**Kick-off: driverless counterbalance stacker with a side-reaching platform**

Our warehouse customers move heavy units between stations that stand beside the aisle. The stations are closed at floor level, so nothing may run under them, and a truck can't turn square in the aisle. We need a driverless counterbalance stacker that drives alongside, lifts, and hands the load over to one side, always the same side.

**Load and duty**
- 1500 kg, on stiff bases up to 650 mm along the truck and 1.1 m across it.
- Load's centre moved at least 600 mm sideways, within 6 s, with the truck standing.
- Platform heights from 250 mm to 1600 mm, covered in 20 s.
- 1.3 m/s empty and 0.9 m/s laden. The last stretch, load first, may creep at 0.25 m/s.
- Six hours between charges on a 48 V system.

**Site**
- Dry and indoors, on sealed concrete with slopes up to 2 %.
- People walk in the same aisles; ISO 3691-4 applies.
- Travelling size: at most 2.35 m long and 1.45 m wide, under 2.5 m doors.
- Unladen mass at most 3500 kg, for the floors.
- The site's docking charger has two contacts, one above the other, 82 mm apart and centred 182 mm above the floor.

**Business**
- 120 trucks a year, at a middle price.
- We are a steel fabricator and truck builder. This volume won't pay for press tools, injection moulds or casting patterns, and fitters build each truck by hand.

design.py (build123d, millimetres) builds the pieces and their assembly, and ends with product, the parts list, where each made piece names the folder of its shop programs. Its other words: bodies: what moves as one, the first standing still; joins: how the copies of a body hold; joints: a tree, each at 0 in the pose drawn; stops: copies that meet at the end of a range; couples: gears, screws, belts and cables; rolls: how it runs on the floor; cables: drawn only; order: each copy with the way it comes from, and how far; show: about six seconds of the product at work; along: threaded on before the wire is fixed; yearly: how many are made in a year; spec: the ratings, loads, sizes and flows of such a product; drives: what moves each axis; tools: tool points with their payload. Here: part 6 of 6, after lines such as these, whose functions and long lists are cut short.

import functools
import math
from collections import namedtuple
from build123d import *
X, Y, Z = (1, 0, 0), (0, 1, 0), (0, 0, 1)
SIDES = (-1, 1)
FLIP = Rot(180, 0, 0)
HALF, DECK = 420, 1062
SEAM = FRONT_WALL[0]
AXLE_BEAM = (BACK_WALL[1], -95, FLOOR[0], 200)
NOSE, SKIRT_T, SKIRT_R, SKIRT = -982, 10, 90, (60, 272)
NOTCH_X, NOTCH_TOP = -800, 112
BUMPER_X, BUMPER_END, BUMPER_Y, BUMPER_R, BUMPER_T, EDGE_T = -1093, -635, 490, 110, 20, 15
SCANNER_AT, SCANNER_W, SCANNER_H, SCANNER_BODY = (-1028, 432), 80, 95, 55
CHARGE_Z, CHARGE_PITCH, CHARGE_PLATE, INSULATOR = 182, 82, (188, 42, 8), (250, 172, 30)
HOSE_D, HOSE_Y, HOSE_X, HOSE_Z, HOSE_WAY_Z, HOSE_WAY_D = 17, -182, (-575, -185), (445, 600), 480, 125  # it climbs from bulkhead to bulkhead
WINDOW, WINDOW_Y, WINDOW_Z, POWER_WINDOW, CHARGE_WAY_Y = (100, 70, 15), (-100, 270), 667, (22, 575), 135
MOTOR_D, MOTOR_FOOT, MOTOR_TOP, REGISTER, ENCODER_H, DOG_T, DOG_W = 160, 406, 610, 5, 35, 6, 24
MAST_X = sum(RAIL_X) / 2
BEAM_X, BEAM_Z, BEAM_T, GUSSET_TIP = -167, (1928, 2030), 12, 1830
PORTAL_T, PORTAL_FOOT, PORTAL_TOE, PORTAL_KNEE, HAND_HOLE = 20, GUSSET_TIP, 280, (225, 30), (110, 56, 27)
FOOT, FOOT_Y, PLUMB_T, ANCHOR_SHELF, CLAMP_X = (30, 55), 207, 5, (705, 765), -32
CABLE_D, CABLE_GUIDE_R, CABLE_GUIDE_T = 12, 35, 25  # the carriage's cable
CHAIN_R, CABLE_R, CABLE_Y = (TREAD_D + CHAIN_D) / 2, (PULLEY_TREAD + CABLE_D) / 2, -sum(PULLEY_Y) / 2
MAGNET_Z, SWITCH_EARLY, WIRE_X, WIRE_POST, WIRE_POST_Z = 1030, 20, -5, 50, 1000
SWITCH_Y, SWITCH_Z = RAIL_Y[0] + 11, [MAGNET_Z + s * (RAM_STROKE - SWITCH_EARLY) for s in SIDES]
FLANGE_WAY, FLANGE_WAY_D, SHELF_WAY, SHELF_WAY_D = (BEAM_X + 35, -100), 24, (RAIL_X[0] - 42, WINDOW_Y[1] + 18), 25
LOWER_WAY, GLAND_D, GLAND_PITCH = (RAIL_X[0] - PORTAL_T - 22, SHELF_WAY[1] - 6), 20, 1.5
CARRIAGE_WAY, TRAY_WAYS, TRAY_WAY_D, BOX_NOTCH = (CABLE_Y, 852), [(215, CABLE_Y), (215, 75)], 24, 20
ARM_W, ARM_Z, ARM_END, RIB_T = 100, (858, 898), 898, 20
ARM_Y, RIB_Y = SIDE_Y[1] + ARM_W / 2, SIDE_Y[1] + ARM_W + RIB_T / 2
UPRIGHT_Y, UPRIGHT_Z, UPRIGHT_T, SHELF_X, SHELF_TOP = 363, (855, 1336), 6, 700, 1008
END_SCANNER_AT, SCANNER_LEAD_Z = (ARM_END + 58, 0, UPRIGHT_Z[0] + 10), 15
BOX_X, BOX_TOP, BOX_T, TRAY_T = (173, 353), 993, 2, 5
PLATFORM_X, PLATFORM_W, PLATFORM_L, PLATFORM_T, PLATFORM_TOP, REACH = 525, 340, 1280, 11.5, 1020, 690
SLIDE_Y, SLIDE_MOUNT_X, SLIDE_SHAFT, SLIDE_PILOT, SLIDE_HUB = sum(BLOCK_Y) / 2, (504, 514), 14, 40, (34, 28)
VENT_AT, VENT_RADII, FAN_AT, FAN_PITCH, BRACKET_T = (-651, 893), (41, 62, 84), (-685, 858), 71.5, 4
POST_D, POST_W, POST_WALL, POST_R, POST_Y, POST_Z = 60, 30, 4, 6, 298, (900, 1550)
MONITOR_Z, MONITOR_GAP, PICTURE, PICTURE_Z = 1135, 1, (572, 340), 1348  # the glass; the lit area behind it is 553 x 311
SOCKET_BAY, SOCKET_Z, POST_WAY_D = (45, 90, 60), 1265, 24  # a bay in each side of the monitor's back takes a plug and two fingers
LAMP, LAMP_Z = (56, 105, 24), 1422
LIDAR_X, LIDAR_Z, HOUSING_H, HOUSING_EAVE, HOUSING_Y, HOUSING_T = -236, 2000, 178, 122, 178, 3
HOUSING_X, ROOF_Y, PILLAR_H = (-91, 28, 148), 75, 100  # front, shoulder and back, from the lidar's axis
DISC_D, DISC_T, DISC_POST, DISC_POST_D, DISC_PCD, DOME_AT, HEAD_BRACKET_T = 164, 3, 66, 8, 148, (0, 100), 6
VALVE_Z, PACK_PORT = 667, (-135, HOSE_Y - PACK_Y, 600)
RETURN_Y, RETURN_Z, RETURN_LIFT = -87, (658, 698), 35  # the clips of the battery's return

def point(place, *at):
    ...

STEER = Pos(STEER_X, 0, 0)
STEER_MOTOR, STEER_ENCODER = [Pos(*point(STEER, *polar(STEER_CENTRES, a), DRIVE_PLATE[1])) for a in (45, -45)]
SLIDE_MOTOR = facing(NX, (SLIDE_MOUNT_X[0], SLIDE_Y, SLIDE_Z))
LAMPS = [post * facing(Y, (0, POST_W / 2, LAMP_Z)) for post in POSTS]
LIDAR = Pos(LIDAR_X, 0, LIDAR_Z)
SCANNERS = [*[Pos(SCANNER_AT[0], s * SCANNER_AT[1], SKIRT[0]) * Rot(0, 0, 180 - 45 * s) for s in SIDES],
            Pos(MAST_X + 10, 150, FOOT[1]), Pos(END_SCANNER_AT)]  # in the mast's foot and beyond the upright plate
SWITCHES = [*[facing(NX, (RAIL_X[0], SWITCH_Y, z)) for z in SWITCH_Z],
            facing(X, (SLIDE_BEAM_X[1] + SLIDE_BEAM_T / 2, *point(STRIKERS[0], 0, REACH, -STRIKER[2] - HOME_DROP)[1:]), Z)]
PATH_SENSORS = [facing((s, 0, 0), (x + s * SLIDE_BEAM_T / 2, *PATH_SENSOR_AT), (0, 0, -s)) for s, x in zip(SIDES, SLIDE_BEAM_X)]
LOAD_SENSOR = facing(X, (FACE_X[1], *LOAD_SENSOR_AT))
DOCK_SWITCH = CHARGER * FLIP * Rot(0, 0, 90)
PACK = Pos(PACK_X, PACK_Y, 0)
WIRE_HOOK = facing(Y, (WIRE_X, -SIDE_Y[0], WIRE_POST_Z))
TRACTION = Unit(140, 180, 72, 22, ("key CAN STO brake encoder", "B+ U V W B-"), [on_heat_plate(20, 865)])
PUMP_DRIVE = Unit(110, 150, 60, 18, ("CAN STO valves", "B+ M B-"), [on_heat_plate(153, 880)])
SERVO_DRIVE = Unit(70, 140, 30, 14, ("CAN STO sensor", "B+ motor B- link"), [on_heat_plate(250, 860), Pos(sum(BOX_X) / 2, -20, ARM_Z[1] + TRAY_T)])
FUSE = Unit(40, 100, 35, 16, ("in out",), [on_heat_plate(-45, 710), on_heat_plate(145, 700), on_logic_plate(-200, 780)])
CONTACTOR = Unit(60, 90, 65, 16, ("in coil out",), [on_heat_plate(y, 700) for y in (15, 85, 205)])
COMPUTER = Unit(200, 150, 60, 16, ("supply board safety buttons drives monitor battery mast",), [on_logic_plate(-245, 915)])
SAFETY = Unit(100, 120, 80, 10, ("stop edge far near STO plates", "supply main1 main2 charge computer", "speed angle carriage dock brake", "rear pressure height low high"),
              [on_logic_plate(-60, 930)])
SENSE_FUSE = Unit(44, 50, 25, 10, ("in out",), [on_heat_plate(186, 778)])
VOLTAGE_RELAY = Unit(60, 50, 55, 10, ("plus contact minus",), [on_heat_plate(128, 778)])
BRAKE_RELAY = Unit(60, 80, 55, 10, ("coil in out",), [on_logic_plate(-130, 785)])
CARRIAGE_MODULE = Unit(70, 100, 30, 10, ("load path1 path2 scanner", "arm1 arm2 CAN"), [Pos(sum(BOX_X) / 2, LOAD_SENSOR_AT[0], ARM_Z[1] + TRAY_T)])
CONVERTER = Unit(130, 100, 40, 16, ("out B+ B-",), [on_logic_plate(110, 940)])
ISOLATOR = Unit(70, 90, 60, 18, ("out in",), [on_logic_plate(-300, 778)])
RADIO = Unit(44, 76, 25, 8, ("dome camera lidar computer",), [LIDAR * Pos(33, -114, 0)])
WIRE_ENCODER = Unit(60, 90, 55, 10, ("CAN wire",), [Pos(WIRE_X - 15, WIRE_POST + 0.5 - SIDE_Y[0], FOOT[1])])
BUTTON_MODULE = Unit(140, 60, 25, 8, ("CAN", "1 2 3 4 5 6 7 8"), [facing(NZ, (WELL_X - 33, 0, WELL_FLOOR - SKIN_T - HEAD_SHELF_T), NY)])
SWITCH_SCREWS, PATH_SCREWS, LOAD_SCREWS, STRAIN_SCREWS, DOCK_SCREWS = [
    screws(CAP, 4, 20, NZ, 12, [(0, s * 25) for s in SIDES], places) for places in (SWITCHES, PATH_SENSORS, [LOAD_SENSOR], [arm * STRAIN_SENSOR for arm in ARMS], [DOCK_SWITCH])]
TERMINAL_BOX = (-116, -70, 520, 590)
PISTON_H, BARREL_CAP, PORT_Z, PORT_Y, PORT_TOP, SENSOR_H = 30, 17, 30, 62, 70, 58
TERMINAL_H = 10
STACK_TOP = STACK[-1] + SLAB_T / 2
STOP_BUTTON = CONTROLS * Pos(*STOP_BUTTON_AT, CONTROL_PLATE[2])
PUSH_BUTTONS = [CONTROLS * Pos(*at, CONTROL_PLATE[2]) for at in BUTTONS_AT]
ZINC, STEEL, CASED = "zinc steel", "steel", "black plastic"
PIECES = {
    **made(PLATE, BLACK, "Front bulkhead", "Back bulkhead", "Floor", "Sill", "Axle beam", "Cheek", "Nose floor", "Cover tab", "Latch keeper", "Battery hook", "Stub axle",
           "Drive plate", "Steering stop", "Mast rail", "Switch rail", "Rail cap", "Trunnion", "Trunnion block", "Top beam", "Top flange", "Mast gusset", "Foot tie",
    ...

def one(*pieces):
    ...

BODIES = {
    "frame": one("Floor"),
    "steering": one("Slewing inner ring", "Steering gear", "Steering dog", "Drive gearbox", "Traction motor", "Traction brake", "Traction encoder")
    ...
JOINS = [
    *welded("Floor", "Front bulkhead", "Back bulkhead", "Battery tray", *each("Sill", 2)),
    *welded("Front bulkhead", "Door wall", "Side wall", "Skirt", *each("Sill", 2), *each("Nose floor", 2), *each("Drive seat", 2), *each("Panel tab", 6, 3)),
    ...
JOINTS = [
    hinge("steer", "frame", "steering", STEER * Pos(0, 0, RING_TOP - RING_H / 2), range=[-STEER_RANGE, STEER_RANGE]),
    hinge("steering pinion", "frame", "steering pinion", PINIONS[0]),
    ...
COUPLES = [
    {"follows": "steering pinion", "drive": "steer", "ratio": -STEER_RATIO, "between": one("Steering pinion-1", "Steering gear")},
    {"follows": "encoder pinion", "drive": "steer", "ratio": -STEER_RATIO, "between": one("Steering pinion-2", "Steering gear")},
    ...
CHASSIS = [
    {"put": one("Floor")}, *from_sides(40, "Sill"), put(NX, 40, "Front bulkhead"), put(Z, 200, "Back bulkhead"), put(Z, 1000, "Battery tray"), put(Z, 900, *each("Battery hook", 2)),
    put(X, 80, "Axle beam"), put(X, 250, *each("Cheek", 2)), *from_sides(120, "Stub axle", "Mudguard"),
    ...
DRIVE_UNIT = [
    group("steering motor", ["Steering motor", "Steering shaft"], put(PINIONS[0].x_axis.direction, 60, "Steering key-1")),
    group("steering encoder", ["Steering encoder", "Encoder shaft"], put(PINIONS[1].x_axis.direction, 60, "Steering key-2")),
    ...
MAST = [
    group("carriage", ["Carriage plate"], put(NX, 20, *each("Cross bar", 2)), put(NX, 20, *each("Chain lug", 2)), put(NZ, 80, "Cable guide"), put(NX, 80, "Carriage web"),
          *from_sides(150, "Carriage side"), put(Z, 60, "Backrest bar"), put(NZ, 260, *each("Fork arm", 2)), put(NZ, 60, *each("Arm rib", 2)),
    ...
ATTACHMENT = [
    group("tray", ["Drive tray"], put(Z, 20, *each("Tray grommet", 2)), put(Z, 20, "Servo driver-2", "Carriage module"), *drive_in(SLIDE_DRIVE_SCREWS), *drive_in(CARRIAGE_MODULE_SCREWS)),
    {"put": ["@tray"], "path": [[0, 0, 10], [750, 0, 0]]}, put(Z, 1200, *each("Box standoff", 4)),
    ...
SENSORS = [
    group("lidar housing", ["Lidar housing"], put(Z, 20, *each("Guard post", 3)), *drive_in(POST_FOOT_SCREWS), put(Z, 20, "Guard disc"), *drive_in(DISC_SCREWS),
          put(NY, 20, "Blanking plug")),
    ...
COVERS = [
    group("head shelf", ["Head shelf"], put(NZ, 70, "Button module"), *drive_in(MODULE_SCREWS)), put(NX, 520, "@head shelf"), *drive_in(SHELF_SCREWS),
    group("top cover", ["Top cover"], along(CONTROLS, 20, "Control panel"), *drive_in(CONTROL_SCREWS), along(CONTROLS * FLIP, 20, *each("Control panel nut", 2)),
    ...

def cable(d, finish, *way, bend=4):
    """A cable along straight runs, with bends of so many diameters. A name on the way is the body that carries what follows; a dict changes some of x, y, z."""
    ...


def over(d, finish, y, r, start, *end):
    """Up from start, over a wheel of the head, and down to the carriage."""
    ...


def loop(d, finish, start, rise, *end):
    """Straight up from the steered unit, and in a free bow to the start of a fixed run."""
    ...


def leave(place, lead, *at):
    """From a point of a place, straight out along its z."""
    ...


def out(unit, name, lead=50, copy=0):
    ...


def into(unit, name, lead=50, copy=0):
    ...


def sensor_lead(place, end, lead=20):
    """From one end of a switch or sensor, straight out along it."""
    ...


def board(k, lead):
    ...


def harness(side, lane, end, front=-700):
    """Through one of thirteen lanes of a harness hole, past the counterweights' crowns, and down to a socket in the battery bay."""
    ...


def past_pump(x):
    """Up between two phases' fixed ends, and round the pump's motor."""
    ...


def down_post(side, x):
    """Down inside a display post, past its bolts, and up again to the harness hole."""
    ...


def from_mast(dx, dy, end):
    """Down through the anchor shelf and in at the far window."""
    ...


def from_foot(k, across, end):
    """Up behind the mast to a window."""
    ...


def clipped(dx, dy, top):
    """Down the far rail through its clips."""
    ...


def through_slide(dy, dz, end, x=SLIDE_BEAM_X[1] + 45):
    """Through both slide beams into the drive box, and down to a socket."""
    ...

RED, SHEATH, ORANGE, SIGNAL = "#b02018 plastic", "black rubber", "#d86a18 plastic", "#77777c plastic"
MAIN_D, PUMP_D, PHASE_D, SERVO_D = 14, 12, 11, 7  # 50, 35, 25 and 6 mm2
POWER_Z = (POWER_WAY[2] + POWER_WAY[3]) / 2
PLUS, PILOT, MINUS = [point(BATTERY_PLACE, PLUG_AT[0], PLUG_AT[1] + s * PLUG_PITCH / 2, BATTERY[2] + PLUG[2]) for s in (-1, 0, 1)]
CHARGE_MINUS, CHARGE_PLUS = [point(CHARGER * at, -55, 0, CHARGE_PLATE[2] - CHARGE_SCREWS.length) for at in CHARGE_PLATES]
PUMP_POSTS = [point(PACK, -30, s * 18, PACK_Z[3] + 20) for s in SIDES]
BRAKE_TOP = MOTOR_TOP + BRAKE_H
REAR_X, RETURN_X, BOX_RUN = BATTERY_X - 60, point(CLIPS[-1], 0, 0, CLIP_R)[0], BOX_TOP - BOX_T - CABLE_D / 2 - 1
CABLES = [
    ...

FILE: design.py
    cable(HOSE_D, SHEATH, point(PACK, *PACK_PORT), dict(z=HOSE_Z[0]), *[dict(x=x, z=z) for x, z in zip(HOSE_X, HOSE_Z)], dict(x=MAST_X - 35), dict(z=440),
          (MAST_X, -PORT_Y, 220), dict(z=FOOT[1] + PORT_TOP), bend=6.5),
    cable(1, STEEL, *out(WIRE_ENCODER, "wire")[:1], "carriage", point(WIRE_HOOK, 0, 5, WIRE_POST + 0.5)),
    # power
    cable(MAIN_D, RED, PLUS, *into(ISOLATOR, "in", out(ISOLATOR, "in")[0][0] - PLUS[0])),
    cable(MAIN_D, RED, *out(ISOLATOR, "out", 110), dict(z=POWER_Z + 15), dict(y=10), dict(x=-665), (-708, -35, 625), *into(FUSE, "in", 48)),
    cable(MAIN_D, RED, *out(FUSE, "out", 92), *into(CONTACTOR, "in", 62)),
    cable(MAIN_D, RED, *out(CONTACTOR, "out", 46), *into(CONTACTOR, "in", 46, 1)),
    cable(MAIN_D, RED, *out(CONTACTOR, "out", 62, 1), *into(TRACTION, "B+", 55)),
    cable(PUMP_D, RED, *out(TRACTION, "B+", 55), *into(PUMP_DRIVE, "B+", 67)),
    cable(MAIN_D, SHEATH, MINUS, dict(z=MINUS[2] + 75), (REAR_X + 30, -80, POWER_Z + 45), (REAR_X, -10, POWER_Z - 10), dict(x=RETURN_X), dict(y=RETURN_Y, z=POWER_Z + 30),
          dict(z=RETURN_Z[1] + 52), (-747, RETURN_Y + 17, 775), *into(TRACTION, "B-", 50)),
    cable(PUMP_D, SHEATH, *out(TRACTION, "B-", 39), dict(y=-20, z=775), dict(y=105), *into(PUMP_DRIVE, "B-", 51)),
    cable(PUMP_D, SHEATH, PUMP_POSTS[1], dict(x=-790, y=-60), dict(y=60), *into(PUMP_DRIVE, "M", 105)),
    cable(PUMP_D, RED, PUMP_POSTS[0], dict(x=-815), dict(y=60), *into(PUMP_DRIVE, "B+", 130)),
    *[loop(PHASE_D, ORANGE, point(STEER, TERMINAL_BOX[0] + 16, y, TERMINAL_BOX[3]), 60, *into(TRACTION, phase, 66)) for phase, y in zip("UVW", (13, 0, -13))],
    cable(SERVO_D, RED, *out(PUMP_DRIVE, "B+", 36), *into(FUSE, "in", 61, 1)),
    cable(SERVO_D, RED, *out(FUSE, "out", 70, 1), *into(SERVO_DRIVE, "B+", 75)),
    cable(SERVO_D, SHEATH, *out(PUMP_DRIVE, "B-", 28), *into(SERVO_DRIVE, "B-", 58)),
    cable(PUMP_D, RED, CHARGE_PLUS, (-942, CHARGE_WAY_Y + 14, CHARGE_PLUS[2]), dict(z=470), (-860, 220, 640), *into(CONTACTOR, "in", 120, 2)),
    cable(PUMP_D, RED, *out(CONTACTOR, "out", 62, 2), *into(CONTACTOR, "in", 62)),
    cable(PUMP_D, SHEATH, CHARGE_MINUS, (-930, CHARGE_WAY_Y - 14, CHARGE_MINUS[2]), dict(z=480), (-850, 170, 760), *into(PUMP_DRIVE, "B-", 110)),
    cable(3, RED, *out(CONTACTOR, "in", 15, 2), *into(SENSE_FUSE, "in", 55)),
    cable(3, RED, *out(SENSE_FUSE, "out", 45), *into(VOLTAGE_RELAY, "plus", 15)),
    cable(3, SHEATH, *out(VOLTAGE_RELAY, "minus", 20), *into(PUMP_DRIVE, "B-", 15)),
    # the hybrid cable is laid with 25 of slack, for the chains' stretch
    over(CABLE_D, SHEATH, CABLE_Y, CABLE_R,
         [*out(SERVO_DRIVE, "link", 80), (-735, 140, 630), (-690, 26, POWER_Z + 20), dict(x=REAR_X), (-280, CABLE_Y, WINDOW_Z), dict(x=MAST_X - CABLE_R)],
         dict(z=CARRIAGE_WAY[1]), dict(x=TRAY_WAYS[0][0]), dict(z=BOX_RUN), *into(SERVO_DRIVE, "link", 41, 1)),
    # motors, brakes, encoders and valves
    loop(6, SHEATH, point(STEER, -45, 0, BRAKE_TOP), 45, *past_pump(-767), *harness(-1, 10, into(BRAKE_RELAY, "out", 75))),
    loop(6, SIGNAL, point(STEER, 0, 8, BRAKE_TOP + ENCODER_H), 15, *past_pump(-756), *harness(-1, 2, into(SAFETY, "speed", 34))),
    loop(6, SIGNAL, point(STEER, 0, -8, BRAKE_TOP + ENCODER_H), 15, (-760, -21, 830), dict(z=878), *into(TRACTION, "encoder", 20)),
    *[cable(5, SHEATH, point(PACK, -125, s * 30, VALVE_Z), dict(x=-850), dict(z=925 + 6 * s), dict(y=60), *into(PUMP_DRIVE, "valves", 70)) for s in SIDES],
    cable(9, ORANGE, point(STEER_MOTOR, -44, 0, 165), dict(x=-750), (-770, 240, 740), *into(SERVO_DRIVE, "motor", 115)),
    cable(6, SIGNAL, point(STEER_ENCODER, -42, 0, 35), dict(x=-735), dict(y=-85), (-640, 10, 450), (-660, 85, 600), (-720, 125, 670), *into(SERVO_DRIVE, "sensor", 65)),
    cable(6, SIGNAL, point(STEER_ENCODER, 0, 42, 35), dict(y=-68), dict(z=480), (-640, -102, 560), dict(z=960), (-690, -270, 975), *harness(-1, 4, into(SAFETY, "angle", 44))),
    cable(8, ORANGE, "carriage", *leave(SLIDE_MOTOR, 30, 0, 0, 240), dict(y=-165), (sum(BOX_X) / 2, -100, BOX_RUN), *into(SERVO_DRIVE, "motor", 41, 1)),
    cable(4, SIGNAL, "carriage", *sensor_lead(SWITCHES[2], -1), *through_slide(-5, 3, into(SERVO_DRIVE, "sensor", 31, 1))),
    *[cable(5, SIGNAL, *out(a, line, lead), *into(b, line, lead + a.depth - b.depth)) for line, lead in (("CAN", 20), ("STO", 28))
      for a, b in ((TRACTION, PUMP_DRIVE), (PUMP_DRIVE, SERVO_DRIVE))],
    # the carriage's sensors
    cable(6, SIGNAL, "carriage", point(SCANNERS[3], -SCANNER_W / 2, 0, SCANNER_LEAD_Z), dict(x=ARM_END - 70), *through_slide(4, 0, into(CARRIAGE_MODULE, "scanner", 35), SHELF_X + 30)),
    cable(4, SIGNAL, "carriage", *sensor_lead(PATH_SENSORS[1], 1), *through_slide(-4, -4, into(CARRIAGE_MODULE, "path2", 25))),
    cable(4, SIGNAL, "carriage", *sensor_lead(PATH_SENSORS[0], 1), dict(z=BOX_RUN), dict(y=SLIDE_Y + 70), (BOX_X[1] - 45, 60, BOX_RUN), *into(CARRIAGE_MODULE, "path1", 41)),
    cable(4, SIGNAL, "carriage", *sensor_lead(LOAD_SENSOR, 1, 65), *into(CARRIAGE_MODULE, "load", 32)),
    *[cable(4, SIGNAL, "carriage", *sensor_lead(at, -1, 15), dict(y=s * (ARM_Y - 70)), (BOX_X[1] - 20, s * (ARM_Y - 90), ARM_Z[1] - 20),
            (TRAY_WAYS[1][0], TRAY_WAYS[1][1] + 4 * s, ARM_Z[1] - 20), dict(z=BOX_RUN - 15), *into(CARRIAGE_MODULE, name, 26))
      for s, at, name in zip(SIDES, STRAIN_SCREWS.places, ("arm1", "arm2"))],
    cable(5, SIGNAL, "carriage", *out(CARRIAGE_MODULE, "CAN", 20), *into(SERVO_DRIVE, "CAN", 20, 1)),
    # electronics' supply
    cable(SERVO_D, RED, *out(ISOLATOR, "out", 32), *into(FUSE, "in", 57, 2)),
    cable(SERVO_D, RED, *out(FUSE, "out", 70, 2), (-300, 20, 850), *into(CONVERTER, "B+", 60)),
    cable(SERVO_D, SHEATH, MINUS, dict(z=MINUS[2] + 130), (-315, 0, 850), *into(CONVERTER, "B-", 75)),
    cable(SERVO_D, SHEATH, *out(CONVERTER, "out", 45), *board(5, 84)[::-1]),
    cable(5, SHEATH, *board(9, 120), *into(COMPUTER, "supply", 60)),
    cable(5, SHEATH, *board(8, 105), *into(SAFETY, "supply", 26)),
    cable(5, SIGNAL, *out(COMPUTER, "board", 75), *board(4, 135)[::-1]),
    cable(5, SIGNAL, *out(COMPUTER, "safety", 48), *into(SAFETY, "computer", 28)),
    cable(5, SIGNAL, PILOT, dict(z=PILOT[2] + 100), dict(x=-325, y=-340, z=820), *into(COMPUTER, "battery", 82)),
    # nose
    cable(5, SIGNAL, *leave(STOP_BUTTON * FLIP, 22, 0, 0, 47), (-820, 250, 975), *harness(1, 0, into(SAFETY, "stop", 50))),
    *[cable(3, SIGNAL, *leave(at * FLIP, 14, 0, 0, 30), *into(BUTTON_MODULE, str(k), 14)) for k, at in enumerate(PUSH_BUTTONS, 1)],
    cable(5, SIGNAL, *out(BUTTON_MODULE, "CAN", 20), (-800, -90, 985), (-780, -270, 990), *harness(-1, 0, into(COMPUTER, "buttons", 70))),
    *[cable(5, finish, *out(TRACTION, line, 20), (-718 + lane, -60, 975), (-718 + lane, -280, 985), *harness(-1, lane, end))
      for line, finish, lane, end in (("CAN", SIGNAL, 1, into(COMPUTER, "drives", 80)), ("STO", SIGNAL, 3, into(SAFETY, "STO", 40)), ("key", RED, 5, into(FUSE, "out", 125, 2)),
                                      ("brake", SHEATH, 11, into(BRAKE_RELAY, "in", 85)))],
    *[cable(5, SHEATH, *start, (-716, 235, 790), (-735, 290, 940), *harness(1, lane, into(SAFETY, end, 60)))
      for lane, (start, end) in enumerate(zip([*[out(CONTACTOR, "coil", 22, k) for k in range(3)], out(VOLTAGE_RELAY, "contact", 32)], ("main1", "main2", "charge", "plates")), 1)],
    cable(5, SIGNAL, *out(SERVO_DRIVE, "CAN", 45), dict(z=950), *harness(1, 10, into(SAFETY, "carriage", 54))),
    *[cable(6, SIGNAL, point(at, -SCANNER_W / 2, 0, SCANNER_LEAD_Z), point(at, -SCANNER_W / 2 - 22, 0, SCANNER_LEAD_Z), (NOSE + 52, s * (HALF + 12), SKIRT[0] + 8), dict(x=NOTCH_X - 55),
            (NOTCH_X - 20, s * (HALF - 35), NOTCH_TOP - 20), (NOTCH_X + 50, s * (HALF - 15), NOTCH_TOP + 30), dict(z=STACK_TOP + 30), (-770, s * 345, 880),
            dict(z=950), *harness(s, 6, into(SAFETY, name, 70))) for s, at, name in zip(SIDES, SCANNERS, ("near", "far"))],
    cable(4, SIGNAL, (BUMPER_X, CHARGE_WAY_Y, SKIRT[0] - BUMPER_T - 2.5), dict(x=-925), dict(y=CHARGE_WAY_Y + 4, z=80), dict(z=480), (-880, 235, 720), dict(z=840), (-800, 330, 960),
          *harness(1, 5, into(SAFETY, "edge", 80))),
    cable(4, SIGNAL, *sensor_lead(DOCK_SWITCH, 1), (-955, 85, CHARGE_Z), dict(y=CHARGE_WAY_Y), (-948, CHARGE_WAY_Y - 4, 300), dict(z=480), (-888, 232, 720), dict(z=840), (-808, 330, 960),
          *harness(1, 11, into(SAFETY, "dock", 64))),
    *[cable(4, SHEATH, point(lamp), point(lamp, 0, 0, -18), (SEAM - 14, s * (POST_Y + 12), LAMP_Z - 50), *down_post(s, SEAM - 14), *harness(s, 7, board(k, 130)[::-1]))
      for s, lamp, k in zip(SIDES, LAMPS, (3, 0))],
    *[cable(6, SHEATH, (SEAM - POST_D / 2, s * (POST_Y - MONITOR_GAP - SOCKET_BAY[1] + TERMINAL_H), SOCKET_Z), dict(y=s * (POST_Y + 22)), *down_post(s, SEAM - 42), *harness(s, 8, end))
      for s, end in zip(SIDES, (into(COMPUTER, "monitor", 90), board(6, 150)[::-1]))],
    *[cable(4, SHEATH, (FAN_AT[0], s * (HALF - 30), FAN_AT[1] + 40), dict(z=FAN_AT[1] + 80), *harness(s, 9, board(k, 160)[::-1], FAN_AT[0])) for s, k in zip(SIDES, (2, 1))],
    # mast
    cable(4, SIGNAL, point(SWITCHES[0], 0, 40, 6), dict(z=SWITCH_Z[0] + 70), *from_foot(1, -15, into(SAFETY, "low", 89))),
    cable(4, SIGNAL, point(SWITCHES[1], 0, -40, 6), dict(z=SWITCH_Z[1] - 70), *clipped(-4, 0, SWITCH_Z[1] - 150), *from_mast(6, -5, into(SAFETY, "high", 100))),
    cable(5, SIGNAL, *out(WIRE_ENCODER, "CAN", 110), (-70, -60, 420), *from_foot(0, 15, into(SAFETY, "height", 110))[1:]),
    cable(5, SIGNAL, *leave(Pos(MAST_X, PORT_Y, FOOT[1] + PORT_TOP), 60, 0, 0, SENSOR_H), (-110, 60, 330), *from_foot(0, 30, into(SAFETY, "pressure", 118))),
    cable(6, SIGNAL, point(SCANNERS[2], -SCANNER_W / 2, 0, SCANNER_LEAD_Z), point(SCANNERS[2], -SCANNER_W / 2 - 12, -28, 20), dict(z=AXLE_BEAM[3] + 40), *from_foot(1, -30, into(SAFETY, "rear", 80))),

    *[cable(6, SHEATH, *out(RADIO, "computer", 40), (FLANGE_WAY[0], FLANGE_WAY[1] - 3.2 * s, LIDAR_Z + 75), dict(z=BEAM_Z[0] + 50 + 8 * s),
            dict(x=LOWER_WAY[0], y=LOWER_WAY[1] + 3.2 * s), dict(z=PORTAL_FOOT - 10), *clipped(1.5, 3.2 * s, PORTAL_FOOT - 90), *from_mast(4 * s, 5, end))
      for s, end in zip(SIDES, (into(COMPUTER, "mast", 135), board(7, 175)[::-1]))],
    cable(5, SIGNAL, *out(RADIO, "lidar", 22), (LIDAR_X + 10, 0, LIDAR_Z + 60), dict(z=LIDAR_Z + PILLAR_H)),
    cable(5, SIGNAL, *out(RADIO, "camera", 22), (LIDAR_X, 0, LIDAR_Z + 70), dict(x=LIDAR_X + HOUSING_X[0] + 33)),
    cable(5, SIGNAL, *out(RADIO, "dome", 22), *leave(LIDAR, 50, *DOME_AT, -HEAD_BRACKET_T)[::-1]),
]

product = {
    "name": "Driverless counterbalance stacker",
    "yearly": 120,
    "pieces": PIECES,
    "bodies": BODIES,
    "joins": JOINS,
    "joints": JOINTS,
    "couples": COUPLES,
    "stops": [{"joint": "reach", "at": 0, "between": one("Striker-2", "Buffer-2")}, {"joint": "reach", "at": REACH, "between": one("Striker-1", "Buffer-1")}],
    "rolls": {"along": list(X), "wheels": [["drive", "Drive wheel-1"], ["load wheel 1", "Load tyre-1"], ["load wheel 2", "Load tyre-2"]], "driven_by": "drive"},
    "drives": [
        {"joint": "drive", "by": one("Traction motor", "Traction rotor"), "rated": 200, "peak": 650, "speed": 685, "brake": True},
        {"joint": "steer", "by": one("Steering motor", "Steering shaft"), "rated": 215, "peak": 640, "speed": 60},
        {"joint": "ram", "by": one("Lift cylinder", "Piston rod"), "rated": 42000, "peak": 45000, "speed": 50, "brake": True},  # valves are its brake
        {"joint": "reach", "by": one("Slide motor", "Slide shaft"), "rated": 980, "peak": 1450, "speed": 150, "brake": True},
    ],
    # Standing, the truck lifts 1500 kg and hands it over at full reach, 10.2 kN m to the side; beyond that moment the safety controller stops the slide.
    "tools": [{"on": "Platform-1", "at": [PLATFORM_X, -REACH, PLATFORM_TOP], "payload_kg": 1500}],
    "cables": CABLES,
    # Each weldment is painted before anything is screwed to it, and chains, hose and cables go in before the covers
    "order": CHASSIS + DRIVE_UNIT + MAST + ATTACHMENT + SENSORS + COVERS,
    "show": [
        {"move": {"reach": REACH}, "seconds": 1},
        {"move": {"ram": -300}, "seconds": 1},
        {"move": {"drive": 300}, "seconds": 1},
        {"move": {"steer": 60}, "seconds": 0.6},
        {"move": {"steer": 0}, "seconds": 0.6},
        {"move": {"ram": 350}, "seconds": 1.4},
        {"move": {"reach": 0}, "seconds": 1},
    ],
    "spec": {"grams": 2800000, "volts": 48, "run_hours": 6},
}
